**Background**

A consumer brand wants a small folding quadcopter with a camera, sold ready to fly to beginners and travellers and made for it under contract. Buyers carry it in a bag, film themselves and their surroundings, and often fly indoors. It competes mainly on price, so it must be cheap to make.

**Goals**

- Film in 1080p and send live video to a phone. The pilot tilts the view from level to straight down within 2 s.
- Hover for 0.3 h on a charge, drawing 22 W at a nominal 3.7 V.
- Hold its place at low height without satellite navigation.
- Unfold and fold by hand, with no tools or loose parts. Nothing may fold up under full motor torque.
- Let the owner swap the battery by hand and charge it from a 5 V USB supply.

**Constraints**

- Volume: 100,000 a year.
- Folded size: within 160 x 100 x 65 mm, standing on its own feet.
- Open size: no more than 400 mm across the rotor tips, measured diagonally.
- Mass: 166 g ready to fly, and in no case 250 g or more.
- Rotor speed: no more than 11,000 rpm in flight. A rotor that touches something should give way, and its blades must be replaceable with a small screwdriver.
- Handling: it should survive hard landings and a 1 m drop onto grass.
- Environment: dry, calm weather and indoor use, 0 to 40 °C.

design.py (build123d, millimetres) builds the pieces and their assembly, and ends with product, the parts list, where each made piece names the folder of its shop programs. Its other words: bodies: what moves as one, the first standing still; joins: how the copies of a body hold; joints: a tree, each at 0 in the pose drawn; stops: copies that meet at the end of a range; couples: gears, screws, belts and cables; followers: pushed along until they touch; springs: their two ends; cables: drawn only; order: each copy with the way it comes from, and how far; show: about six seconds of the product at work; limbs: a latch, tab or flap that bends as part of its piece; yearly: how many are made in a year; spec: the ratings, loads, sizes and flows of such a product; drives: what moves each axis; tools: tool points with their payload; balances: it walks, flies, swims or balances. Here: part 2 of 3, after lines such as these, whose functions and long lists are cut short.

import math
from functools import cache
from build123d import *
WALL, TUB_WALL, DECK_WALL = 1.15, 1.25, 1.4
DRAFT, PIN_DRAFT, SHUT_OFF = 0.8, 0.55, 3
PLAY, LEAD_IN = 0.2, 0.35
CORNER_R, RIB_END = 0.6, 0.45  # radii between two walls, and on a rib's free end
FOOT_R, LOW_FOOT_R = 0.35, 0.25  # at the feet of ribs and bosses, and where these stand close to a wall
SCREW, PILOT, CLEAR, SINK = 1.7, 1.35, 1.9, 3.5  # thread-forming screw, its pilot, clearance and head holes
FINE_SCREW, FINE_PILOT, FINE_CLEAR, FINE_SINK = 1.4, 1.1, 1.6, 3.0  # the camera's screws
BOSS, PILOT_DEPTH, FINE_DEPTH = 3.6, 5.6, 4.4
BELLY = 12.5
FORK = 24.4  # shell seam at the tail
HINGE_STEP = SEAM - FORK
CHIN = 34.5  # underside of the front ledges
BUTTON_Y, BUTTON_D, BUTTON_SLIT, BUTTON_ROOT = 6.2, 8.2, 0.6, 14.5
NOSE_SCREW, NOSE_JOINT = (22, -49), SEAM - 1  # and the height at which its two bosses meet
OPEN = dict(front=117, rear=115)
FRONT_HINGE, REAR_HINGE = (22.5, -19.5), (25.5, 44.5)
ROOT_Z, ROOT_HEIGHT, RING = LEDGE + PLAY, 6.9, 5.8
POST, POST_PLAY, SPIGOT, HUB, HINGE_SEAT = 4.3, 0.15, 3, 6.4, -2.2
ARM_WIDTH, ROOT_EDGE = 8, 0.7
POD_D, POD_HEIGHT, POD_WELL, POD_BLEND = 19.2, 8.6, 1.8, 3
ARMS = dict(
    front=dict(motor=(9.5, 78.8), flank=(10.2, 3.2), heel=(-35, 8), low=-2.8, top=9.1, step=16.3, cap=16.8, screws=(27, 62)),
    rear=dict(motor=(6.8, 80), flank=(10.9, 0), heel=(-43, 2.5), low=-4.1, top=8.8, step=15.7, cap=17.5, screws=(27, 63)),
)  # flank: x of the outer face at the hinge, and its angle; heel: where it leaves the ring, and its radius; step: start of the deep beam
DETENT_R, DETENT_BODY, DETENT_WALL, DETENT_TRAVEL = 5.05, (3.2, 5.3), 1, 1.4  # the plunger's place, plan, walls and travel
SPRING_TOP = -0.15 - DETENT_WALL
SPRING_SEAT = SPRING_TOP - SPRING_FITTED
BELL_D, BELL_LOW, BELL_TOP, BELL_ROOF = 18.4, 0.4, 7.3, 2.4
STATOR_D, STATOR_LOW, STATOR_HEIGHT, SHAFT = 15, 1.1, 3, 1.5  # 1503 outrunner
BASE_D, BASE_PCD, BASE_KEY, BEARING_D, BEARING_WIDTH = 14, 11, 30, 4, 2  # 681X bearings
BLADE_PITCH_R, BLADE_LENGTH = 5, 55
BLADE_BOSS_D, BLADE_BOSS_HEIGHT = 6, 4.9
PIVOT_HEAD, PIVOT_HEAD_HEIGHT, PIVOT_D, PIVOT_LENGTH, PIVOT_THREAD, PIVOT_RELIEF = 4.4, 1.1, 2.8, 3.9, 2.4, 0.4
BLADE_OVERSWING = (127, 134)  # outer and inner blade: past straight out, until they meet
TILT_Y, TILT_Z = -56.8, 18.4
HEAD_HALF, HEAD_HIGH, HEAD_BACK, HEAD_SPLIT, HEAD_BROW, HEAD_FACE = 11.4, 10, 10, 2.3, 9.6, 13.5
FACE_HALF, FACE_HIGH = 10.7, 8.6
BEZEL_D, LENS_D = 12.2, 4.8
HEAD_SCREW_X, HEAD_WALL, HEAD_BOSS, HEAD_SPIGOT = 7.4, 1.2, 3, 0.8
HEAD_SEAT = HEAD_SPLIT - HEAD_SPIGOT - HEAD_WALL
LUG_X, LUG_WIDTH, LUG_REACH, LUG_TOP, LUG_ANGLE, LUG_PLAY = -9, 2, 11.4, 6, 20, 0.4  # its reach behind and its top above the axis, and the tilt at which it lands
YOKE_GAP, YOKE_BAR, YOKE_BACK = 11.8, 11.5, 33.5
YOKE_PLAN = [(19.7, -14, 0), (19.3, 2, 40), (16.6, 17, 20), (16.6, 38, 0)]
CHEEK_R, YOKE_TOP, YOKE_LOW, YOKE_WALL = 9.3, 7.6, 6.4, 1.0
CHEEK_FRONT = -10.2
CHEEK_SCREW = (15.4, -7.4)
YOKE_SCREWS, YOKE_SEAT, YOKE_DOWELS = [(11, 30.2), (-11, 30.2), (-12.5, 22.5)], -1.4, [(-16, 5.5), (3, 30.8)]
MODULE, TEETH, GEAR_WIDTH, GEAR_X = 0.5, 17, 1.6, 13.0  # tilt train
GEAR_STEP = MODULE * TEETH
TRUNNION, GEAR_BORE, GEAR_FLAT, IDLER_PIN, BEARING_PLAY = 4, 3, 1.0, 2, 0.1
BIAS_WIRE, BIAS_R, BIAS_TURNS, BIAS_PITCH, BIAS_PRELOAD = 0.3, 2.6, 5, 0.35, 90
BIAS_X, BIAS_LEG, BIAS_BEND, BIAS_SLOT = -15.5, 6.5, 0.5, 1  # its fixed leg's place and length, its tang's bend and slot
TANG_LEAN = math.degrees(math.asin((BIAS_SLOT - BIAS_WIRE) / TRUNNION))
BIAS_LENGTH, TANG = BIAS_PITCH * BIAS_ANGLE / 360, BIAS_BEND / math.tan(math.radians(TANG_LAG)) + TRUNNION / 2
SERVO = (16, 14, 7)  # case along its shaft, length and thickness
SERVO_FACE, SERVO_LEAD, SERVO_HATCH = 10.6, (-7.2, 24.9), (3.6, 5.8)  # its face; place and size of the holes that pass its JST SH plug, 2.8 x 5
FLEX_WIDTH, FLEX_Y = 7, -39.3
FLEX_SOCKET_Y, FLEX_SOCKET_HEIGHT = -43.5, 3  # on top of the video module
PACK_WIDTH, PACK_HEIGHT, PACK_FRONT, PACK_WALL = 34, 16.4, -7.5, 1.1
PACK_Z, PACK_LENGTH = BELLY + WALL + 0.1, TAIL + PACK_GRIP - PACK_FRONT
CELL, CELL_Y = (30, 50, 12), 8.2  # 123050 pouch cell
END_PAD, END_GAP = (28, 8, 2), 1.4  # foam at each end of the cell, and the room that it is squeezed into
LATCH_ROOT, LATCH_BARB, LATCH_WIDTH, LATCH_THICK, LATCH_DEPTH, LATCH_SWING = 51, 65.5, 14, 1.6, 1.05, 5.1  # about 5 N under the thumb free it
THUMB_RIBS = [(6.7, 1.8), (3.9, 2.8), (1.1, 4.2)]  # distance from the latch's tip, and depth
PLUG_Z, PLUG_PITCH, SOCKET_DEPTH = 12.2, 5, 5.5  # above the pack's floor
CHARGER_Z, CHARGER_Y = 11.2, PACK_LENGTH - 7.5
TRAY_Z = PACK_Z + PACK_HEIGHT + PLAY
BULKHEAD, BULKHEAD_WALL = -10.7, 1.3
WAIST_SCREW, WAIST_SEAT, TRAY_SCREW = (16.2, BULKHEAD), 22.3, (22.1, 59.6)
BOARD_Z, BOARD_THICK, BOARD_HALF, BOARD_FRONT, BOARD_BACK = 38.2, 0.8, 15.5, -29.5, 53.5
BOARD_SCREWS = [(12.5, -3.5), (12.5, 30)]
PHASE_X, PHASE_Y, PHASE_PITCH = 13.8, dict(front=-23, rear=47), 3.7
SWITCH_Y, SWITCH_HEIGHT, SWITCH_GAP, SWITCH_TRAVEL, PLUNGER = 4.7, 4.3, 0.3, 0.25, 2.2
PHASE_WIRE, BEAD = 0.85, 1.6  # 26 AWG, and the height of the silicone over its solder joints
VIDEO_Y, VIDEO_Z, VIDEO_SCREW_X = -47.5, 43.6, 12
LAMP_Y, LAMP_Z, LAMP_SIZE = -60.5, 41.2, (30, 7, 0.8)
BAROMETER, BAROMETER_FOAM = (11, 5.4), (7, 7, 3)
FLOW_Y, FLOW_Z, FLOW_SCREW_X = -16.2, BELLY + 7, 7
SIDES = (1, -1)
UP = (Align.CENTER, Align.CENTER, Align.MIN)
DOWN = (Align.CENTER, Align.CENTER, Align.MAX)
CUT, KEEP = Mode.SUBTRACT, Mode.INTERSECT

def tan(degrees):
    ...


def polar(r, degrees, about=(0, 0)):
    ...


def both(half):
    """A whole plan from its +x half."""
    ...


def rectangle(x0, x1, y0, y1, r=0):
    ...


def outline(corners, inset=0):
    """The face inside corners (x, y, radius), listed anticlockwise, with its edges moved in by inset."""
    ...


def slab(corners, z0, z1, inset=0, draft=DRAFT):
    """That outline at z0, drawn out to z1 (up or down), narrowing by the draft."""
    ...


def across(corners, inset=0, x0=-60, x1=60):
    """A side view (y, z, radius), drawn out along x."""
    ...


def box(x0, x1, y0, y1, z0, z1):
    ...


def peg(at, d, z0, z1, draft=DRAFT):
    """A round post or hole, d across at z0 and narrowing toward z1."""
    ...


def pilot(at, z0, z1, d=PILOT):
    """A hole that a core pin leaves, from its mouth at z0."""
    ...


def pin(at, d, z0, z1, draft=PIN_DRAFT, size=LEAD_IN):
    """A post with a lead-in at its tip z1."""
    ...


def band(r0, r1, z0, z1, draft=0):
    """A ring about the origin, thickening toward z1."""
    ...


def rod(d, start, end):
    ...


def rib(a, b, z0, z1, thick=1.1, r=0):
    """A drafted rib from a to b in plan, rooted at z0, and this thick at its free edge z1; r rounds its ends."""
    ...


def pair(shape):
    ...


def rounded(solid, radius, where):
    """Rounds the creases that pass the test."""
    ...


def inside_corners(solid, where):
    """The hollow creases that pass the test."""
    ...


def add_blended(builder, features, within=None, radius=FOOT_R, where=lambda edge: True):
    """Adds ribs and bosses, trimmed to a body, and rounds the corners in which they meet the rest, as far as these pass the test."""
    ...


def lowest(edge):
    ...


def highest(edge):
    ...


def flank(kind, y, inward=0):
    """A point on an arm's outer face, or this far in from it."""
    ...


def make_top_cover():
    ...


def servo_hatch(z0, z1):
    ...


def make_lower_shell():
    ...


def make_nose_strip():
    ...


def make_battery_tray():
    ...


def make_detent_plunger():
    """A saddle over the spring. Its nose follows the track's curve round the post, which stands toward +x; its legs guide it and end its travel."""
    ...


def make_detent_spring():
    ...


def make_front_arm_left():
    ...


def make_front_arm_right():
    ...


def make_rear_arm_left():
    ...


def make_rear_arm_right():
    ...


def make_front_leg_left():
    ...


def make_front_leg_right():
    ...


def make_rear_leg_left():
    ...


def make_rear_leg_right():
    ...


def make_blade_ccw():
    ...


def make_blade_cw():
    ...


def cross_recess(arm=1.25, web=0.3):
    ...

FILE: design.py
PIVOT_PROFILE = [(0, PIVOT_HEAD_HEIGHT), (PIVOT_HEAD / 2 - 0.2, PIVOT_HEAD_HEIGHT), (PIVOT_HEAD / 2, PIVOT_HEAD_HEIGHT - 0.2), (PIVOT_HEAD / 2, 0),
                 (PIVOT_D / 2, 0), (PIVOT_D / 2, -PIVOT_LENGTH), (1, -PIVOT_LENGTH), (1, -PIVOT_LENGTH - PIVOT_THREAD), (0, -PIVOT_LENGTH - PIVOT_THREAD)]
RECESS_DEPTH = 1.0


def make_blade_screw():
    """M2 shoulder screw with a cross recess."""
    with BuildPart() as screw:
        with BuildSketch(Plane.XZ):
            Polygon(*PIVOT_PROFILE, align=None)
        revolve(axis=Axis.Z)
        with BuildSketch(Plane.XY.offset(PIVOT_HEAD_HEIGHT)):
            Polygon(*cross_recess(), align=None)
        extrude(amount=-RECESS_DEPTH, mode=CUT)
    return screw.part


# ---------------------------------------------------------------- the bought 1503 motor, from the pod's rim
TUBE_TOP = STATOR_LOW + STATOR_HEIGHT


def make_motor_base():
    with BuildPart() as base:
        with Locations((0, 0, -POD_WELL)):
            Cylinder(BASE_D / 2, POD_WELL + 0.4, align=UP)
            Cylinder(2.7, POD_WELL + TUBE_TOP, align=UP)
            Cylinder(BEARING_D / 2, BEARING_WIDTH, align=UP, mode=CUT)
            Cylinder(1.5, 9, align=UP, mode=CUT)
            with PolarLocations(BASE_PCD / 2, 3, 90):
                Cylinder(0.8, 3, align=UP, mode=CUT)
            with Locations((0, -6.2)):
                Box(4.6, 3, 3, align=UP, mode=CUT)
            with PolarLocations(BASE_D / 2, 2, BASE_KEY, 2 * (180 - 2 * BASE_KEY)):
                Box(1.8, 1.2, 3, align=UP, mode=CUT)
        with Locations((0, 0, TUBE_TOP)):
            Cylinder(BEARING_D / 2, BEARING_WIDTH, align=DOWN, mode=CUT)
    return base.part


def make_motor_stator():
    """Nine teeth, each with its coil."""
    with BuildPart() as stator:
        with BuildSketch(Plane.XY.offset(STATOR_LOW)):
            Circle(STATOR_D / 2)
            Circle(STATOR_D / 2 - 0.6, mode=CUT)
            with PolarLocations(STATOR_D / 2, 9, 20):
                Rectangle(2, 1, mode=CUT)
            Circle(3.7)
            Circle(2.7, mode=CUT)
            with PolarLocations(5.2, 9):
                Rectangle(3.8, 1.2)
        extrude(amount=STATOR_HEIGHT)
        coil = Solid.extrude(Plane.YZ.offset(4.1) * outline(rectangle(-1.3, 1.3, STATOR_LOW - 0.3, TUBE_TOP + 0.3, 0.6)), (2.5, 0, 0))
        add([Rot(0, 0, 40 * k) * coil for k in range(9)])
    return stator.part


def make_motor_bearing():
    with BuildPart() as bearing:
        Cylinder(BEARING_D / 2, BEARING_WIDTH, align=UP)
        Hole(SHAFT / 2 + 0.01, 5)
    return bearing.part


def make_motor_bell():
    """Bell with its shaft and clip; the blades' holes lie on the x axis."""
    with BuildPart() as bell:
        with Locations((0, 0, BELL_LOW)):
            Cylinder(BELL_D / 2, BELL_TOP - BELL_LOW, align=UP)
        chamfer(bell.edges().group_by(Axis.Z)[-1], 0.4)
        Cylinder(BELL_D / 2 - 0.7, BELL_TOP - BELL_ROOF, align=UP, mode=CUT)
        with BuildSketch():
            for angle in (58, 122, 238, 302):
                window = [polar(2.4, angle), polar(8.3, angle - 25), polar(8.3, angle + 25)]
                add(outline([(*corner, 1.25) for corner in window]))
            with GridLocations(2 * BLADE_PITCH_R, 1, 2, 1):
                Circle(1)
        extrude(amount=BELL_TOP, mode=CUT)
        with Locations((0, 0, BELL_TOP)):
            Cylinder(1.3, 0.4, align=DOWN, mode=CUT)
            with GridLocations(2 * BLADE_PITCH_R, 1, 2, 1):
                Cylinder(1.08, PIVOT_RELIEF, align=DOWN, mode=CUT)
            Cylinder(SHAFT / 2, BELL_TOP + POD_WELL + 0.9, align=DOWN)
        with Locations((0, 0, TUBE_TOP + 0.02)):
            Cylinder(1.2, 1.4, align=UP)
        with Locations((0, 0, -POD_WELL - 0.03)):
            Cylinder(1.4, 0.3, align=DOWN)
    return bell.part


def make_motor_magnets():
    """Twelve poles on a thin carrier ring."""
    with BuildPart() as ring:
        with BuildSketch(Plane.XY.offset(STATOR_LOW - 0.3)):
            Circle(BELL_D / 2 - 0.7)
            Circle(STATOR_D / 2 + 0.15, mode=CUT)
            with PolarLocations(STATOR_D / 2 + 0.2, 12):
                Rectangle(1.2, 0.8, mode=CUT)
        extrude(amount=STATOR_HEIGHT + 0.6)
    return ring.part


# ---------------------------------------------------------------- camera yoke, from the tilt axis
def yoke_half_body(up, wall):
    """Upper (1) or lower (-1) half of the yoke as one solid, or the room that lies this far inside it."""
    high, past = YOKE_TOP if up > 0 else YOKE_LOW, 1 if wall else 0
    side = [(CHEEK_FRONT, -3), (YOKE_BACK, -3), (YOKE_BACK - 0.3, high, 4), (15, high, 30), (1, CHEEK_R + 0.1, 14), (CHEEK_FRONT + 0.2, CHEEK_R + 0.1, 8.6)]
    body = slab(both(YOKE_PLAN), -past, 11, wall, 1.5) & across(side, wall)
    body = rounded(body, 3 - wall, lambda e: abs((e @ 0.5).X) > 14 and highest(e) > 0.1 and lowest(e) >= -past - 0.01)
    body -= slab(rectangle(-YOKE_GAP, YOKE_GAP, -20, YOKE_BAR, 0.8), -2, 12, 2 * tan(1) - wall, -1)
    body = rounded(body, CORNER_R if wall else 1, lambda e: abs((e @ 0.5).X) < YOKE_GAP + wall + 0.5 and (e @ 0.5).Y < YOKE_BAR + wall + 0.5 and highest(e) > 0.1)
    return body if up > 0 else body.mirror(Plane.XY)


def yoke_sinks(up):
    """Holes for the screws' heads: from above in the cheeks, from below at the back."""
    if up > 0:
        return pair(peg(CHEEK_SCREW, FINE_SINK, 1.2, 12, -DRAFT))
    return [peg(at, SINK, YOKE_SEAT, -10, -DRAFT) for at in YOKE_SCREWS]


def yoke_half(up):
    inside = yoke_half_body(up, YOKE_WALL / 2)
    x0, y0 = SERVO_FACE - SERVO[0], 2 * GEAR_STEP - SERVO[2] / 2
    with BuildPart() as half:
        add(yoke_half_body(up, 0))
        add(yoke_half_body(up, YOKE_WALL), mode=CUT)
        # bosses for screws and dowels, the servo's cradle, the idler's outer bearing and ribs that keep the gears on
        root, boss_r, (side_x, side_y) = 11 * up, SINK / 2 + 0.9, YOKE_SCREWS[-1]
        features = pair(peg(CHEEK_SCREW, FINE_SINK + 1.8, 0, root, -DRAFT)) + [peg(at, 2 * boss_r, 0, root, -DRAFT) for at in YOKE_SCREWS[:-1]]
        features += [slab(rectangle(-24, side_x + boss_r, side_y - boss_r, side_y + boss_r, boss_r), 0, root, draft=-DRAFT)]
        features += [peg(at, BOSS + 0.2, 0, root, -DRAFT) for at in YOKE_DOWELS]
        features += [rib((x, YOKE_BAR), (x, y0 + length), root, 0, r=RIB_END) for x, length in ((x0 - 0.7, 6), (x0 + 3, SERVO[1] + 2), (SERVO_FACE - 4, SERVO[1] + 2), (SERVO_FACE + 0.7, 9))]
        features += [rib((GEAR_X + GEAR_WIDTH + 0.4, k * GEAR_STEP), (21, k * GEAR_STEP), root, 0, thick, RIB_END) for k, thick in enumerate((1.2, 3.6, 1.2))]
        # ribs that keep the bias spring on its trunnion and take its leg
        features += [rib((BIAS_X - 0.8, 0), (-21, 0), root, 0, r=RIB_END)]
        add_blended(half, features, inside)
        if up < 0:
            add_blended(half, [rib((BIAS_X, BIAS_R + BIAS_WIRE / 2 + 0.02), (BIAS_X, YOKE_DOWELS[0][1]), root, -3.5, 2, RIB_END)], inside, LOW_FOOT_R)
        pocket = rectangle(x0 - 0.05, SERVO_FACE + 0.05, y0 - 0.05, y0 + SERVO[1] + 0.05)
        add([slab(pocket, 0, up * SERVO[2] / 2, draft=0), slab(pocket, up * 0.6, 0, draft=-27)], mode=CUT)
        add(yoke_bores(), mode=CUT)
        add(yoke_sinks(up), mode=CUT)
        add([pilot(at, 0, 9 * up, CLEAR) for at in YOKE_SCREWS], mode=CUT)
        add(pair(peg(CHEEK_SCREW, FINE_CLEAR, 0, 3, 0) if up > 0 else pilot(CHEEK_SCREW, 0, -FINE_DEPTH, FINE_PILOT)), mode=CUT)
        if up > 0:
            add([servo_hatch(4.5, 12), lug_slot(), *(peg(at, 1.7, 0, 4) for at in YOKE_DOWELS)], mode=CUT)
        else:
            add([pin(at, 1.6, 0, 1.8, 2, 0.3) for at in YOKE_DOWELS])
    return half.part


def yoke_bores():
    """Bearings of the trunnions, the idler and the servo's neck."""
    return [rod(TRUNNION + BEARING_PLAY, (-13.2, 0, 0), (13.2, 0, 0)), rod(IDLER_PIN + BEARING_PLAY, (11, GEAR_STEP, 0), (16.4, GEAR_STEP, 0)),
            rod(5.2, (SERVO_FACE, 2 * GEAR_STEP, 0), (12.4, 2 * GEAR_STEP, 0))]


def lug_slot():
    """The way of the head's stop lug through the upper half's bar; its sides lean for the mould's shut-off."""
    half = LUG_WIDTH / 2 + LUG_PLAY
    return slab(rectangle(LUG_X - half, LUG_X + half, YOKE_BAR - 1, YOKE_BAR + 2 * YOKE_WALL), LUG_TOP + LUG_PLAY, 0, draft=-SHUT_OFF)


def make_yoke_top():
    return yoke_half(1)


def make_yoke_bottom():
    return yoke_half(-1)


def gear_outline(backlash=0.03):
    """Involute teeth of 20 degrees, one of them on the x axis."""
    pitch_r = MODULE * TEETH / 2
    base_r, root_r, tip_r = pitch_r * math.cos(math.radians(20)), pitch_r - 1.25 * MODULE, pitch_r + MODULE
    involute = lambda r: math.sqrt((r / base_r) ** 2 - 1) - math.acos(base_r / r)
    half = lambda r: math.degrees((math.pi * MODULE / 2 - backlash) / (2 * pitch_r) + involute(pitch_r) - involute(max(r, base_r)))
    radii, edges = [base_r, pitch_r, (pitch_r + tip_r) / 2, tip_r], []
    for k in range(TEETH):
        middle, step = 360 * k / TEETH, 360 / TEETH
        rise, fall = ([polar(r, middle + way * half(r)) for r in radii] for way in (-1, 1))
        edges += [Edge.make_line(polar(root_r, middle - half(root_r)), rise[0]), Edge.make_spline([Vector(*p) for p in rise]), Edge.make_line(rise[-1], fall[-1]),
                  Edge.make_spline([Vector(*p) for p in reversed(fall)]), Edge.make_line(fall[0], polar(root_r, middle + half(root_r))),
                  Edge.make_line(polar(root_r, middle + half(root_r)), polar(root_r, middle + step - half(root_r)))]
    return Face(Wire(edges))


def make_tilt_gear():
    with BuildPart() as gear:
        with BuildSketch():
            add(gear_outline())
        extrude(amount=GEAR_WIDTH)
        add(peg((0, 0), GEAR_BORE - 0.04, -1, 3, 0) & box(-3, 3, -3, GEAR_FLAT, -1, 3), mode=CUT)
        chamfer(gear.faces().sort_by(Axis.Z)[0].inner_wires()[0].edges(), 0.3)
    return gear.part


def make_idler_gear():
    with BuildPart() as gear:
        with BuildSketch():
            add(gear_outline())
        extrude(amount=GEAR_WIDTH)
        with Locations((0, 0, GEAR_WIDTH / 2)):
            Cylinder(IDLER_PIN / 2, GEAR_WIDTH + 2.4)
    return gear.part


def make_bias_spring():
    wire, end = BIAS_WIRE / 2, Pos(0, 0, BIAS_LENGTH) * Rot(0, 0, -TANG_LEAN)
    with BuildPart() as spring:
        add(band(BIAS_R - wire, BIAS_R + wire, -wire, BIAS_LENGTH + wire))
        add(rod(BIAS_WIRE - 0.02, (BIAS_R, -BIAS_LEG, 0), (BIAS_R, 0, 0)))
        add(end * rod(BIAS_WIRE - 0.02, (BIAS_R, 0, 0), (-TRUNNION / 2, 0, 0)))
    return spring.part


def make_tilt_servo():
    y0 = 2 * GEAR_STEP - SERVO[2] / 2
    with BuildPart() as servo:
        add(box(SERVO_FACE - SERVO[0], SERVO_FACE, y0, y0 + SERVO[1], -SERVO[2] / 2, SERVO[2] / 2))
        add(rod(5, (SERVO_FACE, 2 * GEAR_STEP, 0), (12.3, 2 * GEAR_STEP, 0)))
        add(rod(GEAR_BORE + 0.04, (6, 2 * GEAR_STEP, 0), (13, 2 * GEAR_STEP, 0)), mode=CUT)
    return servo.part


def make_servo_output():
    with BuildPart() as shaft:
        add(rod(GEAR_BORE, (6.05, 0, 0), (GEAR_X + GEAR_WIDTH, 0, 0)))
        add(rod(4, (12.35, 0, 0), (GEAR_X, 0, 0)))
        add(box(GEAR_X, 20, -3, 3, GEAR_FLAT, 3), mode=CUT)
    return shaft.part


# ---------------------------------------------------------------- camera head, from the tilt axis, with z toward the lens
HEAD_PLAN = both([(HEAD_HALF - 1.5, -HEAD_HIGH, 2.8), (HEAD_HALF + 0.25, 0, 22), (HEAD_HALF - 1.5, HEAD_HIGH, 2.8)])
FACE_PLAN = both([(FACE_HALF - 1.1, -FACE_HIGH, 2.2), (FACE_HALF + 0.15, 0, 22), (FACE_HALF - 1.1, FACE_HIGH, 2.2)])
BEZEL_SEAT, BEZEL_PLATE, BEZEL_RIM, MODULE_SIDE, MODULE_Z = HEAD_FACE - 1.8, 1.45, 1.0, 8.5, 5.6
FACEPLATE = 0.8  # stands proud of the frame
FACEPLATE_GATE = (7.6, 0)


def head_front_body(wall):
    rows = [(HEAD_SPLIT - bool(wall), HEAD_PLAN, wall), (HEAD_BROW - wall / 3, HEAD_PLAN, wall + 0.15), (HEAD_FACE, FACE_PLAN, wall * 1.1)]
    body = Solid.make_loft([Pos(0, 0, z) * outline(plan, inset).outer_wire() for z, plan, inset in rows], ruled=True)
    return body & box(-20, 20, -20, 20, 0, BEZEL_SEAT - wall) if wall else body


def make_head_front():
    with BuildPart() as front:
        add(head_front_body(0))
        add(head_front_body(HEAD_WALL), mode=CUT)
        add(slab(FACE_PLAN, BEZEL_SEAT, HEAD_FACE + 1, BEZEL_RIM - 0.05, 0), mode=CUT)
        add(box(-5.6, 5.6, -5.6, 5.6, BEZEL_SEAT - 2, BEZEL_SEAT + 1), mode=CUT)
        # the screws' bosses run on into the back as its pilots
        tip = HEAD_SPLIT - HEAD_SPIGOT
        add(pair(peg((HEAD_SCREW_X, 0), HEAD_BOSS, HEAD_SPLIT, BEZEL_SEAT - 0.5, -0.5)) + pair(pin((HEAD_SCREW_X, 0), HEAD_BOSS, HEAD_SPLIT, tip, size=0.3)))
        add(pair(pilot((HEAD_SCREW_X, 0), tip, tip + FINE_DEPTH, FINE_PILOT)), mode=CUT)
    return front.part


def head_back_body(wall):
    body = slab(HEAD_PLAN, 0, -HEAD_BACK - 1, wall) + slab(HEAD_PLAN, 0, HEAD_SPLIT + bool(wall), wall, 0)
    return body & across([(-10.4, 5), (-10.4, -HEAD_BACK, 8.4), (10.4, -HEAD_BACK, 8.4), (10.4, 5)], wall)


def head_sinks():
    return pair(peg((HEAD_SCREW_X, 0), FINE_SINK - 0.1, HEAD_SEAT, -HEAD_BACK - 1, -0.5))


def stop_lug():
    """Its underside points at the tilt axis, so that it lands flat."""
    lug = slab(rectangle(LUG_X - LUG_WIDTH / 2, LUG_X + LUG_WIDTH / 2, 0, LUG_TOP), -LUG_REACH, -HEAD_BACK / 2, draft=-DRAFT)
    return lug & across([(0, 0), (2 * LUG_REACH * tan(LUG_ANGLE), -2 * LUG_REACH), (HEAD_HIGH, -2 * LUG_REACH), (HEAD_HIGH, 0)])


def make_head_back():
    with BuildPart() as back:
        add(head_back_body(0))
        add_blended(back, [stop_lug()], radius=LOW_FOOT_R)
        trunnions = rod(TRUNNION, (BIAS_X - 0.4, 0, 0), (GEAR_X, 0, 0))
        add(trunnions.chamfer(0.3, None, trunnions.edges().sort_by(Axis.X)[:1]))
        add(box(-20, BIAS_X + BIAS_LENGTH + BIAS_WIRE, -BIAS_SLOT / 2, BIAS_SLOT / 2, -3, 3), mode=CUT)  # for the bias spring's tang
        spigot = rod(GEAR_BORE, (GEAR_X, 0, 0), (GEAR_X + GEAR_WIDTH + 0.1, 0, 0))
        add(spigot.chamfer(0.3, None, spigot.edges().sort_by(Axis.X)[-1:]) & box(0, 20, -3, GEAR_FLAT, -3, 3))  # keyed for the gear
        add(head_back_body(HEAD_WALL), mode=CUT)
        # screw bosses tied to the wall, and the flex's slot
        features = pair(peg((HEAD_SCREW_X, 0), FINE_SINK + 1.9, HEAD_SPLIT, -HEAD_BACK, -0.5)) + pair(rib((HEAD_SCREW_X, 0), (12, 0), -HEAD_BACK, HEAD_SPLIT, 2))
        add([feature & head_back_body(0.5) for feature in features])
        add([*head_sinks(), *pair(peg((HEAD_SCREW_X, 0), FINE_CLEAR, 0, 4, 0))], mode=CUT)
        add(pair(peg((HEAD_SCREW_X, 0), HEAD_BOSS + 0.15, HEAD_SPLIT, HEAD_SPLIT - HEAD_SPIGOT, PIN_DRAFT)), mode=CUT)
        add(box(-FLEX_WIDTH / 2 - 0.4, FLEX_WIDTH / 2 + 0.4, -0.6, 0.6, -HEAD_BACK - 1, -HEAD_BACK + 2), mode=CUT)
    return back.part


def make_bezel():
    """The silver frame and the stepped ring round the lens, with the camera module's socket behind."""
    rings = [(BEZEL_D / 2 - 0.65 * (k + step), HEAD_FACE + 0.5 - 0.3 * k) for k in range(4) for step in (0, 1)]
    with BuildPart() as bezel:
        add(slab(FACE_PLAN, BEZEL_SEAT, HEAD_FACE, BEZEL_RIM, 0))
        chamfer(bezel.edges().group_by(Axis.Z)[0], LEAD_IN)
        add(slab(FACE_PLAN, BEZEL_SEAT + BEZEL_PLATE, HEAD_FACE + 1, BEZEL_RIM + 0.5, 0), mode=CUT)
        add(slab(rectangle(-5.5, 5.5, -5.5, 5.5, 0.5), BEZEL_SEAT, MODULE_Z + 1.5, draft=0.5))
        add(slab(rectangle(-4.3, 4.3, -4.3, 4.3), BEZEL_SEAT - 0.8, MODULE_Z, draft=-0.5), mode=CUT)
        chamfer(bezel.faces().sort_by(Axis.Z)[0].inner_wires()[0].edges(), 0.3)
        add(peg((0, 0), BEZEL_D, BEZEL_SEAT, rings[0][1], 0))
        with BuildSketch(Plane.XZ):
            Polygon((0, 0), (LENS_D / 2, 0), (LENS_D / 2, rings[-1][1] - 0.7), *reversed(rings[1:]), (0, rings[0][1]), align=None)
        revolve(axis=Axis.Z, mode=CUT)
        # room for the scar of the faceplate's gate
        add(peg(FACEPLATE_GATE, 2, BEZEL_SEAT + BEZEL_PLATE, BEZEL_SEAT + BEZEL_PLATE - 0.45, 0), mode=CUT)
    return bezel.part


def make_faceplate():
    with BuildPart() as plate:
        with BuildSketch():
            add(outline(FACE_PLAN, BEZEL_RIM + 0.55))
            Circle(BEZEL_D / 2 + 0.05, mode=CUT)
        extrude(amount=FACEPLATE)
        chamfer(plate.edges().group_by(Axis.Z)[0], 0.3, 0.2, reference=plate.faces().sort_by(Axis.Z)[0])
    return plate.part


def make_camera_module():
    with BuildPart() as module:
        with Locations((0, 0, MODULE_Z)):
            Box(MODULE_SIDE, MODULE_SIDE, 3, align=UP)
            Cylinder(3.6, BEZEL_SEAT - 0.8 - MODULE_Z, align=UP)
            Cylinder(LENS_D / 2 - 0.1, BEZEL_SEAT + 0.6 - MODULE_Z, align=UP)
        fillet(module.edges().group_by(Axis.Z)[-1], 0.9)
    return module.part


FLEX_GAP, FLEX_LOW = TILT_Y + YOKE_BAR - 0.3, TILT_Z + YOKE_TOP - 0.6


def make_camera_flex():
    """The fixed run of the flex: from the yoke's top up through the chin, behind the video module, and in a loop down into its socket."""
    gap, thick, loop = FLEX_GAP, 0.15, VIDEO_Z + FLEX_SOCKET_HEIGHT + 4.5
    path = [(gap, FLEX_LOW), (gap, TILT_Z + YOKE_TOP + 0.8), (FLEX_Y, CHIN), (FLEX_Y, loop), (FLEX_SOCKET_Y, loop), (FLEX_SOCKET_Y, VIDEO_Z + 1.5)]
    with BuildPart() as flex:
        with BuildSketch(Plane.YZ):
            with BuildLine() as line:
                FilletPolyline(*path, radius=2)
            trace(line.line, thick)
        extrude(amount=FLEX_WIDTH / 2, both=True)
    return flex.part


# ---------------------------------------------------------------- battery pack, from the middle of its lower front edge
PACK_PLAN = rectangle(-PACK_WIDTH / 2, PACK_WIDTH / 2, 0, PACK_LENGTH, 1.8)
PACK_RIM, CELL_Z = PACK_HEIGHT - PACK_WALL, 2 * PACK_WALL
DIRECTOR, MELT = 0.3, 0.1  # height of the lid's energy director, a right-angled ridge over the middle of the case's rim; the layer that it melts to
CASE_RIM = PACK_RIM - MELT


def case_slots():
    """Slots from the rim for the power socket and the charging socket."""
    return [slab(rectangle(-4.6, 4.6, -2, 1.6), PLUG_Z - 2.5, PACK_HEIGHT, draft=-3),
            slab(rectangle(-4, 4, PACK_LENGTH - 1.6, PACK_LENGTH + 2), CHARGER_Z + 0.9, PACK_HEIGHT, draft=-SHUT_OFF)]


def end_wall(x0, x1, y, away):
    """A cross wall behind an end pad, with a lead-in for it. Its face is at y, and it lies that way from the cell."""
    top, lean = PACK_RIM - 1.5, 0.13
    side = [(y, 0.5), (y + away * (PACK_WALL + 2 * lean), 0.5), (y + away * (PACK_WALL + lean), top), (y + away * (0.6 + lean), top), (y + away * lean, top - 1.5)]
    return across(side[::away], x0=x0, x1=x1)

def make_battery_case():
    half, tip, wide = LATCH_WIDTH / 2, PACK_LENGTH - 2.2, PACK_WIDTH / 2 - 0.7
    front, back = CELL_Y - END_GAP, CELL_Y + CELL[1] + END_GAP
    with BuildPart() as case:
        add(rounded(slab(PACK_PLAN, CASE_RIM, 0), 1, lambda e: highest(e) < 0.1))
        add(slab([(x, y, r + 0.2) for x, y, r in PACK_PLAN], CASE_RIM, PACK_WALL, PACK_WALL), mode=CUT)
        fillet(inside_corners(case.part, lambda e: highest(e) < PACK_WALL + 0.1), CORNER_R)
        # a wall at each end of the cell; the front one, notched for the leads, also takes the plug's push on the socket
        add_blended(case, [end_wall(-wide, wide, front, -1), *pair(end_wall(half + 1.5, wide, back, 1))], radius=PACK_WALL / 2)
        add(slab(rectangle(-3.5, 3.5, front - 2, front + 1), PLUG_Z - 1, PACK_RIM, draft=-DRAFT), mode=CUT)
        # rails under the cell, and seats for the socket and the charger
        add_blended(case, pair(box(9.5, 10.5, front - 0.5, back + 0.5, 0.5, CELL_Z)))
        add_blended(case, pair(rib((6.6, 0.6), (6.6, front - 0.7), 0.5, PLUG_Z + 1)))
        add(rib((0, 0.6), (0, front - 0.7), 0.5, PLUG_Z - 2.5))
        fillet(inside_corners(case.part, lambda e: abs((e @ 0.5).X) < 1 and lowest(e) < PLUG_Z - 3), FOOT_R)
        add_blended(case, pair(rib((10, back + 0.7), (10, PACK_LENGTH - 0.6), 0.5, CHARGER_Z) + box(9.45, 10.55, back + 0.7, CHARGER_Y - 6.1, CHARGER_Z, CHARGER_Z + 1.2)))
        add([*case_slots(), box(-12, 12, CHARGER_Y - 6.1, CHARGER_Y, CHARGER_Z, PACK_RIM)], mode=CUT)
        # the latch: a thickened tongue in the floor, with a barb, and ribs that the thumb presses and pulls by
        add([box(-half, half, LATCH_ROOT, tip, 0.5, LATCH_THICK), across([(LATCH_ROOT - 9, 0.9), (LATCH_ROOT, 0.9), (LATCH_ROOT, LATCH_THICK), (LATCH_ROOT - 4, LATCH_THICK)], x0=-10, x1=10)])
        with BuildSketch(Plane.XY.offset(-1)):
            add(outline(rectangle(-half - 1, half + 1, LATCH_ROOT, tip + 0.9, 0.4)))
            add(outline(rectangle(-half, half, LATCH_ROOT - 1, tip)), mode=CUT)
        extrude(amount=LATCH_THICK + 1.3, mode=CUT)
        add(across([(LATCH_BARB - 3.4, 0), (LATCH_BARB - 0.6, -LATCH_DEPTH), (LATCH_BARB, -LATCH_DEPTH), (LATCH_BARB, 0)], x0=-half, x1=half))
        add_blended(case, [slab(rectangle(0.4 - half, half - 0.4, tip - y - 0.7, tip - y + 0.7, 0.5), 0, -depth, 0.02, 2) for y, depth in THUMB_RIBS])
        add_blended(case, [rib((-2, LATCH_BARB + 2.5), (2, LATCH_BARB + 2.5), 0.5, CHARGER_Z - 1.7)])  # meets the charger before the tongue is overbent
    return case.part


def lid_plate():
    with BuildPart() as lid:
        add(slab(PACK_PLAN, PACK_RIM, PACK_HEIGHT, draft=0))
        fillet(lid.edges().group_by(Axis.Z)[-1], 0.3)
        # lips inside the case's rim, ribs that hold the charger down, the finger's lip, and vents over the charger
        add(pair(box(PACK_WIDTH / 2 - 2.3, PACK_WIDTH / 2 - 1.2, 1.7, PACK_LENGTH - 1.7, PACK_RIM - 0.9, PACK_RIM)))
        add(pair(box(9.4, 10.5, CHARGER_Y - 5, PACK_LENGTH - 1.2, CHARGER_Z + 1, PACK_RIM)) + pair(box(9.4, 10.5, 1.2, 5, PACK_RIM - 0.9, PACK_RIM)))
        add(slab(rectangle(-11, 11, PACK_LENGTH - 1.9, PACK_LENGTH - 0.5, 0.5), PACK_HEIGHT, PACK_HEIGHT + 2, draft=5))
        with BuildSketch(Plane.XY.offset(PACK_RIM)):
            with Locations((0, CHARGER_Y - 2.5)), GridLocations(3.4, 1, 5, 1):
                SlotOverall(13, 1.3, rotation=90)
        extrude(amount=PACK_WALL, mode=CUT)
    return lid.part


def weld_bead(height, half_width, slope):
    """A ridge under the lid, all along the case's rim but for the slots of the two sockets."""
    with BuildPart() as bead:
        add(slab(PACK_PLAN, PACK_RIM, PACK_RIM - height, PACK_WALL / 2 - half_width, slope))
        add(slab(PACK_PLAN, PACK_RIM, PACK_RIM - height, PACK_WALL / 2 + half_width, -slope), mode=CUT)
        add(box(-5, 5, -1, PACK_LENGTH + 1, 0, PACK_HEIGHT), mode=CUT)
    return bead.part


def make_lid_blank():
    """The lid as moulded, with its energy director."""
    return lid_plate() + weld_bead(DIRECTOR, DIRECTOR + 0.02, 45)


def make_battery_lid():
    """The lid as welded: the director has melted and fills the seam."""
    return lid_plate() + weld_bead(MELT, PACK_WALL / 2, 0)


def make_cell():
    with BuildPart() as cell:
        Box(*CELL, align=(Align.CENTER, Align.MIN, Align.MIN))
        fillet(cell.edges().filter_by(Axis.Y), 2)
    return cell.part


CELL_PAD, PAD_CORNER = (24, 40, 1.5), 1.5


def foam_pad(width, length, thick):
    with BuildPart() as pad:
        with BuildSketch():
            RectangleRounded(width, length, PAD_CORNER)
        extrude(amount=thick)
    return pad.part


def make_cell_pad():
    return foam_pad(*CELL_PAD)


def make_end_pad():
    return foam_pad(*END_PAD)


def make_charger():
    with BuildPart() as charger:
        Box(24, 12, 1, align=UP)
        add(box(-3.75, 3.75, 1.5, PACK_LENGTH - CHARGER_Y, 1, 3.6))  # USB Micro-B receptacle
        add(box(-3.45, 3.45, 3, 9, 1.4, 3.25), mode=CUT)
        add([box(-7.5, -2.5, -4.5, -0.5, 1, 2.5), box(2, 7, -4.5, -1.5, 1, 2)])
    return charger.part


def plug_blades(reach):
    return pair(box(PLUG_PITCH / 2 - 0.3, PLUG_PITCH / 2 + 0.3, -0.5, reach, -1.3, 1.3))


def make_battery_socket():
    with BuildPart() as socket:
        add([box(-4.5, 4.5, 0, 1.3, -2.5, PACK_RIM - PLUG_Z), box(-5.5, 5.5, 1.2, SOCKET_DEPTH, -2.5, PACK_RIM - PLUG_Z)])
        add(plug_blades(4.8), mode=CUT)
    return socket.part


def make_battery_plug():
    wall, top, slot = BULKHEAD - PACK_FRONT, TRAY_Z - PACK_Z - PLUG_Z, BULKHEAD_WALL / 2 + 0.1
    with BuildPart() as plug:
        add(box(-4.5, 4.5, wall - 1, wall + 1, -2.5, top))
        add([box(-5.5, 5.5, wall - 2.4, wall - slot, -2.5, top), box(-5.5, 5.5, wall + slot, -0.2, -2.5, top), *plug_blades(4.4)])
    return plug.part


# ---------------------------------------------------------------- boards and small bought parts
def phase_holes(kind, side):
    return [(side * PHASE_X, PHASE_Y[kind] + PHASE_PITCH * k) for k in (-1, 0, 1)]


BOARD_NOTCH = 2.6  # round the top cover's waist bosses


def make_main_board():
    with BuildPart() as board:
        with BuildSketch():
            add(outline(rectangle(-BOARD_HALF, BOARD_HALF, BOARD_FRONT, BOARD_BACK, 2)))
            with Locations(*[(side * x, y) for x, y in BOARD_SCREWS for side in SIDES]):
                Circle(CLEAR / 2, mode=CUT)
            with Locations(*[(side * WAIST_SCREW[0], BULKHEAD) for side in SIDES]):
                Circle(BOARD_NOTCH, mode=CUT)
        extrude(amount=BOARD_THICK)
    return board.part


def make_wire_bead():
    """A bead of silicone over one motor's solder joints, which takes the wires' pull."""
    with BuildPart() as bead:
        with BuildSketch():
            SlotOverall(2 * PHASE_PITCH + 3, 3, rotation=90)
        extrude(amount=BEAD)
        fillet(bead.edges().group_by(Axis.Z)[-1], 0.8)
        with GridLocations(1, PHASE_PITCH, 1, 3):
            Hole(PHASE_WIRE / 2 + 0.02, 2 * BEAD)
    return bead.part


def make_barometer_foam():
    """Black open-cell foam, which keeps light and rotor wash off the barometer's port."""
    return foam_pad(*BAROMETER_FOAM)


def make_lamp_board():
    with BuildPart() as board:
        Box(*LAMP_SIZE, align=UP)
    return board.part


def make_power_switch():
    with BuildPart() as switch:
        Box(6, 6, 3.4, align=UP)
        with Locations((0, 0, 3.4)):
            Cylinder(1.8, 1.5, align=DOWN, mode=CUT)
    return switch.part


def make_switch_knob():
    with BuildPart() as knob:
        with Locations((0, 0, SWITCH_HEIGHT)):
            Cylinder(1.75, SWITCH_HEIGHT - 2.2, align=DOWN)
    return knob.part


def make_video_module():
    socket = FLEX_SOCKET_Y - VIDEO_Y
    with BuildPart() as module:
        add(box(-VIDEO_SCREW_X - 2.5, VIDEO_SCREW_X + 2.5, -9.5, socket + 2.5, 0, 1))
        with GridLocations(2 * VIDEO_SCREW_X, 1, 2, 1):
            Hole(CLEAR / 2, 3)
        add(box(-8, 8, -8, 0.5, 1, 3.2))  # screening can
        add(box(-5, 5, socket - 1.5, socket + 1.5, 1, 1 + FLEX_SOCKET_HEIGHT))  # upright ZIF socket, open from above
        add(box(-FLEX_WIDTH / 2, FLEX_WIDTH / 2, socket - 0.07, socket + 0.07, 1.5, 6), mode=CUT)
    return module.part


def make_flow_sensor():
    with BuildPart() as sensor:
        Box(2 * FLOW_SCREW_X + 4, 8, 1, align=UP)
        with GridLocations(2 * FLOW_SCREW_X, 1, 2, 1):
            Hole(CLEAR / 2, 3)
        Box(6.5, 6.5, 3, align=DOWN)
        Cylinder(2.6, FLOW_Z - BELLY - 0.5, align=DOWN)
    return sensor.part


def pan_screw(d, length, head, height, point):
    """A pan-head screw; its shank points down from the face that bears on the work."""
    with BuildPart() as screw:
        with BuildSketch(Plane.XZ):
            Polygon((0, -length), (d / 2 - point * 0.51, -length), (d / 2, point - length), (d / 2, 0), (head / 2, 0), (head / 2, height * 0.58), (head * 0.35, height), (0, height), align=None)
        revolve(axis=Axis.Z)
        with BuildSketch(Plane.XY.offset(height)):
            Polygon(*cross_recess(head * 0.26, 0.2), align=None)
        extrude(amount=-height * 0.6, mode=CUT)
    return screw.part


def make_short_screw():
    return pan_screw(SCREW, 6, 3.2, 1.41, 1.36)


def make_long_screw():
    return pan_screw(SCREW, 14, 3.2, 1.41, 1.36)


def make_camera_screw():
    return pan_screw(FINE_SCREW, 5, 2.7, 1.16, 1.12)


def make_motor_screw():
    return pan_screw(1.6, 3, 3.2, 1.3, 0.2)


# ---------------------------------------------------------------- where everything stands
CORNERS = [("front", 1), ("front", -1), ("rear", 1), ("rear", -1)]  # the order of the four arms' copies
NAMES = ["front left", "front right", "rear left", "rear right"]
CLOCKWISE = [True, False, False, True]  # seen from above
BELL_TURN = dict(front=-4, rear=-9)
BLADE_SPLAY = dict(front=(-8, -3), rear=(-7.5, -2))  # outer and inner blade, outward from straight along the body


def hinge_place(kind, side):
    x, y = FRONT_HINGE if kind == "front" else REAR_HINGE
    return Pos(side * x, y, ROOT_Z) if kind == "front" else Pos(side * x, y, ROOT_Z - HINGE_STEP) * Rot(0, 0, 180)


def hand(kind, side):
    """1 where an arm is used as drawn, -1 where it is mirrored."""
    return side if kind == "front" else -side


def on_arm(kind, side, x, y, z):
    return hinge_place(kind, side) * Pos(hand(kind, side) * x, y, z)


def motor_place(kind, side):
    return on_arm(kind, side, *ARMS[kind]["motor"], ARMS[kind]["low"] + POD_HEIGHT)


def bell_place(kind, side):
    return motor_place(kind, side) * Rot(0, 0, hand(kind, side) * BELL_TURN[kind])


def pivot_place(kind, side, k):
    """The foot of the outer (0) or inner (1) blade's screw."""
    return bell_place(kind, side) * Pos(hand(kind, side) * BLADE_PITCH_R * (1 - 2 * k), 0, BELL_TOP)


def blade_place(kind, side, k):
    turn = -90 + hand(kind, side) * (BLADE_SPLAY[kind][k] - BELL_TURN[kind])
    return pivot_place(kind, side, k) * Pos(0, 0, 0.05) * Rot(0, 0, turn)


def detent_place(kind, side):
    return on_arm(kind, side, -DETENT_R, 0, 0) * Rot(0, 0, 90 - 90 * hand(kind, side))


def bead_place(kind, side):
    return Pos(side * PHASE_X, PHASE_Y[kind], BOARD_Z + BOARD_THICK)


def end_pad_place(away):
    """Against the wall ahead of (-1) or behind (1) the cell."""
    return PACK * Pos(0, CELL_Y + CELL[1] / 2 + away * (CELL[1] / 2 + END_GAP), CELL_Z + 0.8 + END_PAD[1] / 2) * Rot(90 * away, 0, 0)


YOKE = Pos(0, TILT_Y, TILT_Z)
HEAD = YOKE * Rot(90, 0, 0)
PACK = Pos(0, PACK_FRONT, PACK_Z)
FLIP = Rot(180, 0, 0)
BIAS = YOKE * Plane((BIAS_X, 0, 0), x_dir=(0, 1, 0), z_dir=(1, 0, 0)).location


def gear_place(k):
    return YOKE * Plane((GEAR_X, k * GEAR_STEP, 0), x_dir=(0, 1, 0), z_dir=(1, 0, 0)).location


if __name__ == "__main__":
    motor_base, stator, bearing, bell, magnets = make_motor_base(), make_motor_stator(), make_motor_bearing(), make_motor_bell(), make_motor_magnets()
    blade_cw, blade_ccw, blade_screw, gear = make_blade_cw(), make_blade_ccw(), make_blade_screw(), make_tilt_gear()
    short_screw, long_screw, camera_screw, motor_screw = make_short_screw(), make_long_screw(), make_camera_screw(), make_motor_screw()
    bead, plunger, detent_spring, end_pad = make_wire_bead(), make_detent_plunger(), make_detent_spring(), make_end_pad()
    assembly = Compound(children=[
        Pos(0, 0, 0) * make_lower_shell(),  # Lower shell-1
        Pos(0, 0, 0) * make_top_cover(),  # Top cover-1
        Pos(0, 0, 0) * make_nose_strip(),  # Nose strip-1
        Pos(0, 0, 0) * make_battery_tray(),  # Battery tray-1
        hinge_place("front", 1) * make_front_arm_left(),  # Front arm left-1
        hinge_place("front", -1) * make_front_arm_right(),  # Front arm right-1
        hinge_place("rear", 1) * make_rear_arm_left(),  # Rear arm left-1
        hinge_place("rear", -1) * make_rear_arm_right(),  # Rear arm right-1
        hinge_place("front", 1) * make_front_leg_left(),  # Front leg left-1
        hinge_place("front", -1) * make_front_leg_right(),  # Front leg right-1
        hinge_place("rear", 1) * make_rear_leg_left(),  # Rear leg left-1
        hinge_place("rear", -1) * make_rear_leg_right(),  # Rear leg right-1
        *[detent_place(*corner) * plunger for corner in CORNERS],  # Detent plunger
        *[detent_place(*corner) * Pos(0, 0, SPRING_SEAT) * detent_spring for corner in CORNERS],  # Detent spring
        *[motor_place(*corner) * motor_base for corner in CORNERS],  # Motor base
        *[motor_place(*corner) * stator for corner in CORNERS],  # Motor stator
        *[motor_place(*corner) * Pos(0, 0, z) * bearing for corner in CORNERS for z in (-POD_WELL, TUBE_TOP - BEARING_WIDTH)],  # Motor bearing
        *[bell_place(*corner) * bell for corner in CORNERS],  # Motor bell
        *[bell_place(*corner) * magnets for corner in CORNERS],  # Motor magnets
        *[blade_place(*corner, k) * blade_cw for corner, cw in zip(CORNERS, CLOCKWISE) if cw for k in (0, 1)],  # Propeller blade CW
        *[blade_place(*corner, k) * blade_ccw for corner, cw in zip(CORNERS, CLOCKWISE) if not cw for k in (0, 1)],  # Propeller blade CCW
        *[pivot_place(*corner, k) * Pos(0, 0, PIVOT_LENGTH) * blade_screw for corner in CORNERS for k in (0, 1)],  # Blade screw with thread lock
        *[motor_place(*corner) * Pos(*polar(BASE_PCD / 2, 90 + 120 * k), -POD_WELL - 1) * FLIP * motor_screw for corner in CORNERS for k in range(3)],  # Motor screw
        *[on_arm(kind, side, *flank(kind, y, ARM_WIDTH / 2), ARMS[kind]["low"] + 1.6) * FLIP * short_screw for kind, side in CORNERS for y in ARMS[kind]["screws"]],  # Arm screw
        *[hinge_place(*corner) * Pos(0, 0, HINGE_SEAT) * FLIP * long_screw for corner in CORNERS[2:]],  # Hinge screw
        *[Pos(side * WAIST_SCREW[0], BULKHEAD, WAIST_SEAT) * FLIP * long_screw for side in SIDES],  # Waist screw
        *[Pos(side * NOSE_SCREW[0], NOSE_SCREW[1], NOSE_JOINT - 1.2) * FLIP * short_screw for side in SIDES],  # Nose screw
        *[Pos(side * TRAY_SCREW[0], TRAY_SCREW[1], FORK + WALL) * short_screw for side in SIDES],  # Tray screw
        YOKE * make_yoke_top(),  # Yoke top-1
        YOKE * make_yoke_bottom(),  # Yoke bottom-1
        YOKE * make_tilt_servo(),  # Tilt servo-1
        YOKE * Pos(0, 2 * GEAR_STEP, 0) * make_servo_output(),  # Servo output-1
        *[gear_place(k) * gear for k in (0, 2)],  # Tilt gear
        gear_place(1) * make_idler_gear(),  # Idler gear-1
        BIAS * make_bias_spring(),  # Bias spring-1
        HEAD * make_head_front(),  # Camera front-1
        HEAD * make_head_back(),  # Camera back-1
        HEAD * make_bezel(),  # Bezel-1
        HEAD * Pos(0, 0, BEZEL_SEAT + BEZEL_PLATE) * make_faceplate(),  # Faceplate-1
        HEAD * make_camera_module(),  # Camera module-1
        Pos(0, 0, 0) * make_camera_flex(),  # Camera flex-1
        *[HEAD * Pos(side * HEAD_SCREW_X, 0, HEAD_SEAT) * FLIP * camera_screw for side in SIDES],  # Camera screw
        *[YOKE * Pos(side * CHEEK_SCREW[0], CHEEK_SCREW[1], 1.2) * camera_screw for side in SIDES],  # Cheek screw
        *[YOKE * Pos(*at, YOKE_SEAT) * FLIP * long_screw for at in YOKE_SCREWS],  # Yoke screw
        Pos(0, 0, BOARD_Z) * make_main_board(),  # Main board-1
        *[bead_place(*corner) * bead for corner in CORNERS],  # Wire bead
        Pos(*BAROMETER, BOARD_Z + BOARD_THICK) * make_barometer_foam(),  # Barometer foam-1
        *[Pos(side * x, y, BOARD_Z + BOARD_THICK) * short_screw for x, y in BOARD_SCREWS for side in SIDES],  # Board screw
        Pos(0, SWITCH_Y, BOARD_Z + BOARD_THICK) * make_power_switch(),  # Power switch-1
        Pos(0, SWITCH_Y, BOARD_Z + BOARD_THICK) * make_switch_knob(),  # Switch knob-1
        Pos(0, LAMP_Y, LAMP_Z + LAMP_SIZE[1] / 2) * Rot(90, 0, 0) * make_lamp_board(),  # Lamp board-1
        Pos(0, VIDEO_Y, VIDEO_Z) * make_video_module(),  # Video module-1
        *[Pos(side * VIDEO_SCREW_X, VIDEO_Y, VIDEO_Z + 1) * short_screw for side in SIDES],  # Video screw
        Pos(0, FLOW_Y, FLOW_Z) * make_flow_sensor(),  # Flow sensor-1
        *[Pos(side * FLOW_SCREW_X, FLOW_Y, FLOW_Z + 1) * short_screw for side in SIDES],  # Sensor screw
        PACK * Pos(0, 0, PLUG_Z) * make_battery_plug(),  # Battery plug-1
        PACK * make_battery_case(),  # Battery case-1
        PACK * make_battery_lid(),  # Battery lid-1
        PACK * Pos(0, CELL_Y, CELL_Z) * make_cell(),  # Battery cell-1
        PACK * Pos(0, CELL_Y + CELL[1] / 2, PACK_RIM - CELL_PAD[2]) * make_cell_pad(),  # Cell pad-1
        *[end_pad_place(away) * end_pad for away in SIDES],  # End pad
        PACK * Pos(0, CHARGER_Y, CHARGER_Z) * make_charger(),  # Charger module-1
        PACK * Pos(0, 0, PLUG_Z) * make_battery_socket(),  # Battery socket-1
    ])


# ---------------------------------------------------------------- the product
def spot(place, *offset):
    return [round(v, 3) for v in (place * Pos(*offset) if offset else place).position]


def copies(name, *numbers):
    return [f"{name}-{n}" for n in numbers]


def made(name, material, finish, **more):
    return {name: {"folder": name.lower().replace(" ", "_"), "material": material, "finish": finish, **more}}


def bought(names, what, **more):
    return {name: {"bought": what, **more} for name in names.split(", ")}


GREY, BLACK = "#9a9b9b plastic", "#1c1c1e plastic"
MOTOR = "brushless outrunner motor 1503, 9 slots 12 poles, 4000 KV, 3.7 V 13 W"
SERVO_NAME = "micro servo 2 g with potentiometer, 3.7 V, 0.02 N m"
ARM_NAMES = ["Front arm left", "Front arm right", "Rear arm left", "Rear arm right"]
LEG_NAMES = [name.replace("arm", "leg") for name in ARM_NAMES]
BLADES = [copies("Propeller blade CW", 1, 2), copies("Propeller blade CCW", 1, 2), copies("Propeller blade CCW", 3, 4), copies("Propeller blade CW", 3, 4)]
BLADE_SCREW = "Blade screw with thread lock"


def tapped(d, pitch, at, z0, z1):
    return {"male": False, "d": d, "pitch": pitch, "from": [*at, z0], "to": [*at, z1]}


pieces = {
    **{key: value for name in ["Lower shell", "Top cover", "Battery tray", "Battery case", *LEG_NAMES] for key, value in made(name, "ABS", GREY).items()},
    **{key: value for name in ARM_NAMES for key, value in made(name, "PC-ABS", GREY).items()},
    **{key: value for name in ["Yoke top", "Yoke bottom", "Camera front", "Camera back"] for key, value in made(name, "ABS", BLACK).items()},
    **made("Battery lid", "ABS", GREY, set=True),
    **made("Faceplate", "HIPS", BLACK),
    **made("Nose strip", "PC", "#2c2c2e plastic"),
    **made("Bezel", "ABS", "#d6d6d6 paint"),
    **made("Propeller blade CW", "PA6-GF30", "#303032 plastic"),
    **made("Propeller blade CCW", "PA6-GF30", "#303032 plastic"),
    **made("Detent plunger", "acetal (POM)", "white plastic"),
    **made("Detent spring", "spring steel", "steel"),
    **made("Bias spring", "spring steel", "steel", flexible=True),
    **made("Tilt gear", "acetal (POM)", "white plastic"),
    **made("Idler gear", "acetal (POM)", "white plastic"),
    **made("Cell pad", "foam", "black foam"),
    **made("End pad", "foam", "black foam"),
    **made("Barometer foam", "foam", "black foam"),
    **made("Main board", "FR4", "green"),
    **made("Lamp board", "FR4", "green"),
    BLADE_SCREW: {"folder": "blade_screw", "material": "cold-heading steel C10C", "finish": "nickel",  # the thread locker goes on at assembly
                  "threads": [{"male": True, "d": 2, "pitch": 0.4, "from": [0, 0, -PIVOT_LENGTH], "to": [0, 0, -PIVOT_LENGTH - PIVOT_THREAD]}]},
    **bought("Motor base", MOTOR, material="aluminium 6061-T6", finish="aluminium", grams=0.9,
             threads=[tapped(1.6, 0.35, polar(BASE_PCD / 2, 90 + 120 * k), -POD_WELL, 0.4) for k in range(3)]),
    **bought("Motor stator", MOTOR, material="copper", finish="copper", grams=2.9),
    **bought("Motor bearing", MOTOR, material="bearing steel 100Cr6", finish="steel", grams=0.12),
    **bought("Motor bell", MOTOR, material="aluminium 6061-T6", finish="aluminium", grams=2.8,
             threads=[tapped(2, 0.4, (side * BLADE_PITCH_R, 0), BELL_TOP - PIVOT_RELIEF, BELL_TOP - BELL_ROOF) for side in SIDES]),
    **bought("Motor magnets", MOTOR, material="steel", finish="nickel", grams=1.1),
    **bought("Tilt servo", SERVO_NAME, finish="#203a78 plastic", grams=2.0),
    **bought("Servo output", SERVO_NAME, finish="white plastic", grams=0.1),
    **bought("Camera module", "1080p camera module 8.5 mm, 3.3 V", finish="#3a3436 plastic", grams=0.6),
    **bought("Camera flex", "flat flex cable, 0.5 mm pitch", material="polyimide", finish="#b8683c plastic", grams=0.1, flexible=True),
    **bought("Video module", "Wi-Fi video encoder module 2.4 GHz, 3.7 V 1 W", finish="#1d5a34 plastic", grams=3.0),
    **bought("Flow sensor", "optical flow sensor module, UART, 3.3 V", finish="#17181a plastic", grams=0.7),
    **bought("Power switch", "tactile switch 6 x 6 x 4.3, 12 V 50 mA", finish="steel", grams=0.2),
    **bought("Switch knob", "tactile switch 6 x 6 x 4.3, 12 V 50 mA", finish="black plastic", grams=0.02),
    **bought("Battery cell", "lithium polymer battery cell 123050, 3.7 V 2000 mAh 10C, with protection circuit and thermistor", finish="aluminium", grams=36),
    **bought("Charger module", "one-cell switch-mode charger module with thermistor input and USB Micro-B socket, 5 V 1 A", finish="#1d3f8a plastic", grams=1.2),  # loses 0.35 W
    **bought("Battery socket", "blade battery socket, 2 poles, 15 A", finish="black plastic", grams=0.6),
    **bought("Battery plug", "blade battery plug, 2 poles, 15 A", finish="black plastic", grams=0.6),
    **bought("Wire bead", "neutral-cure silicone adhesive", material="silicone", finish="white rubber", grams=0.05),
    **bought("Motor screw", "ISO7045 M1.6x3"),  # ordered with a locking patch
    **bought("Arm screw, Nose screw, Tray screw, Board screw, Video screw, Sensor screw", "TAPPING 1.7x6"),
    **bought("Hinge screw, Waist screw, Yoke screw", "TAPPING 1.7x14"),
    **bought("Camera screw, Cheek screw", "TAPPING 1.4x5", finish="blackened steel"),
}

bodies = {
    "frame": ["Lower shell-1"],
    "camera": ["Camera front-1", "Camera back-1", "Bezel-1", "Faceplate-1", "Camera module-1", "Tilt gear-1", *copies("Camera screw", 1, 2)],
    "idler": ["Idler gear-1"],
    "servo output": ["Servo output-1", "Tilt gear-2"],
    "battery": ["Battery case-1", "Battery lid-1", "Battery cell-1", "Cell pad-1", *copies("End pad", 1, 2), "Charger module-1", "Battery socket-1"],
    "switch": ["Switch knob-1"],
}
BUTTON_SWING = round(math.degrees((SWITCH_GAP + SWITCH_TRAVEL) / (BUTTON_ROOT - SWITCH_Y + PLUNGER / 2)), 1)
joints = [
    {"name": "camera tilt", "type": "hinge", "on": "frame", "moves": "camera", "at": spot(YOKE), "axis": [1, 0, 0], "range": [0, 90]},
    {"name": "idler", "type": "hinge", "on": "frame", "moves": "idler", "at": spot(gear_place(1)), "axis": [1, 0, 0]},
    {"name": "servo output", "type": "hinge", "on": "frame", "moves": "servo output", "at": spot(gear_place(2)), "axis": [1, 0, 0]},
    {"name": "switch", "type": "slide", "on": "frame", "moves": "switch", "at": [0, SWITCH_Y, BOARD_Z + BOARD_THICK + 3], "axis": [0, 0, 1], "range": [-SWITCH_TRAVEL - 0.05, 0]},
    {"name": "battery", "type": "slide", "on": "frame", "moves": "battery", "at": spot(PACK, 0, PACK_LENGTH / 2, PACK_HEIGHT / 2), "axis": [0, 1, 0],
     "range": [0, PACK_LENGTH + 2], "comes_out": True, "after": {"battery latch": LATCH_SWING}, "holds_by": ["Battery case-1", "Lower shell-1"]},
]
drives = [{"joint": "camera tilt", "by": ["Tilt servo-1", "Servo output-1"], "rated": 0.006, "peak": 0.016, "speed": 60}]
stops = [{"joint": "battery", "at": 0, "between": ["Battery case-1", "Lower shell-1"]}]
springs = [{"copy": "Bias spring-1", "from": ["frame", spot(BIAS, BIAS_R, -BIAS_LEG, 0)], "to": ["camera", spot(BIAS, *polar(-TRUNNION / 2, -TANG_LEAN), BIAS_LENGTH)]}]
followers = [{"joint": "switch", "between": ["Switch knob-1", "power button"], "toward": 1}]
arm_groups, unfold, fling, spin = [], {"front": {}, "rear": {}}, {}, {}

for n, ((kind, side), name, cw) in enumerate(zip(CORNERS, NAMES, CLOCKWISE), 1):
    arm_copy, leg_copy, blades = f"{ARM_NAMES[n - 1]}-1", f"{LEG_NAMES[n - 1]}-1", BLADES[n - 1]
    fixed = [f"Motor base-{n}", f"Motor stator-{n}", *copies("Motor bearing", 2 * n - 1, 2 * n)]
    turning = [f"Motor bell-{n}", f"Motor magnets-{n}"]
    motor_screws, arm_screws, pivots = copies("Motor screw", 3 * n - 2, 3 * n - 1, 3 * n), copies("Arm screw", 2 * n - 1, 2 * n), copies(BLADE_SCREW, 2 * n - 1, 2 * n)
    fold, rotor, detent, plunger = f"{name} fold", f"{name} rotor", f"{name} detent", f"Detent plunger-{n}"
    first = {} if kind == "front" else {f"{NAMES[n - 3]} fold": OPEN["front"]}  # a folded front arm lies over the rear disc
    bodies[f"{name} arm"], bodies[rotor] = [arm_copy, leg_copy, *fixed, *motor_screws, *arm_screws], turning + pivots
    joints.append({"name": fold, "type": "hinge", "on": "frame", "moves": f"{name} arm", "at": spot(hinge_place(kind, side), 0, 0, ROOT_HEIGHT / 2),
                   "axis": [0, 0, -hand(kind, side)], "range": [0, OPEN[kind]], "holds_by": [plunger, arm_copy], "lifted": True})
    bodies[detent], guide = [plunger], detent_place(kind, side)
    joints.append({"name": detent, "type": "slide", "on": "frame", "moves": detent, "at": spot(guide, 0, 0, SPRING_SEAT / 2), "axis": [0, 0, 1], "range": [-DETENT_TRAVEL, 0]})
    followers.append({"joint": detent, "between": [plunger, arm_copy], "toward": 1})
    springs.append({"copy": f"Detent spring-{n}", "from": ["frame", spot(guide, 0, 0, SPRING_SEAT)], "to": [detent, spot(guide, 0, 0, SPRING_TOP)]})
    stops.append({"joint": fold, "at": OPEN[kind], "between": [arm_copy, "Lower shell-1"]})
    unfold[kind][fold], radial = OPEN[kind], {}
    for k, which in enumerate(("outer", "inner")):
        pivot, way = f"{name} {which} blade", hand(kind, side) * (1 - 2 * k)
        radial[pivot] = 90 - (1 - 2 * k) * (BLADE_SPLAY[kind][k] - BELL_TURN[kind])
        bodies[pivot] = [blades[k]]
        joints.append({"name": pivot, "type": "hinge", "on": rotor, "moves": pivot, "at": spot(pivot_place(kind, side, k), 0, 0, BLADE_BOSS_HEIGHT / 2),
                       "axis": [0, 0, way], "range": [0, radial[pivot] + BLADE_OVERSWING[k]], "holds_by": "load", "after": {**first, fold: OPEN[kind]}})
    joints.insert(-2, {"name": rotor, "type": "hinge", "on": f"{name} arm", "moves": rotor, "at": spot(motor_place(kind, side), 0, 0, STATOR_LOW),
                       "axis": [0, 0, -1 if cw else 1], "after": {**first, fold: OPEN[kind], **radial}})
    drives.append({"joint": rotor, "by": [f"Motor stator-{n}", f"Motor bell-{n}"], "rated": 0.005, "peak": 0.009, "speed": 66000})
    fling.update(radial)
    spin[rotor] = 1800
    arm_groups.append({"group": f"{name} arm", "steps": [
        {"put": [arm_copy]},
        {"put": fixed + turning, "from": [0, 0, 1], "travel": 15},
        {"put": motor_screws, "from": [0, 0, -1], "travel": 12},
        {"put": [leg_copy], "from": [0, 0, -1], "travel": 16},
        {"put": arm_screws, "from": [0, 0, -1], "travel": 10},
        {"put": [blades[1]], "from": [0, 0, 1], "travel": 12},
        {"put": [blades[0]], "from": [0, 0, 1], "travel": 12},
        {"put": pivots, "from": [0, 0, 1], "travel": 12}]})
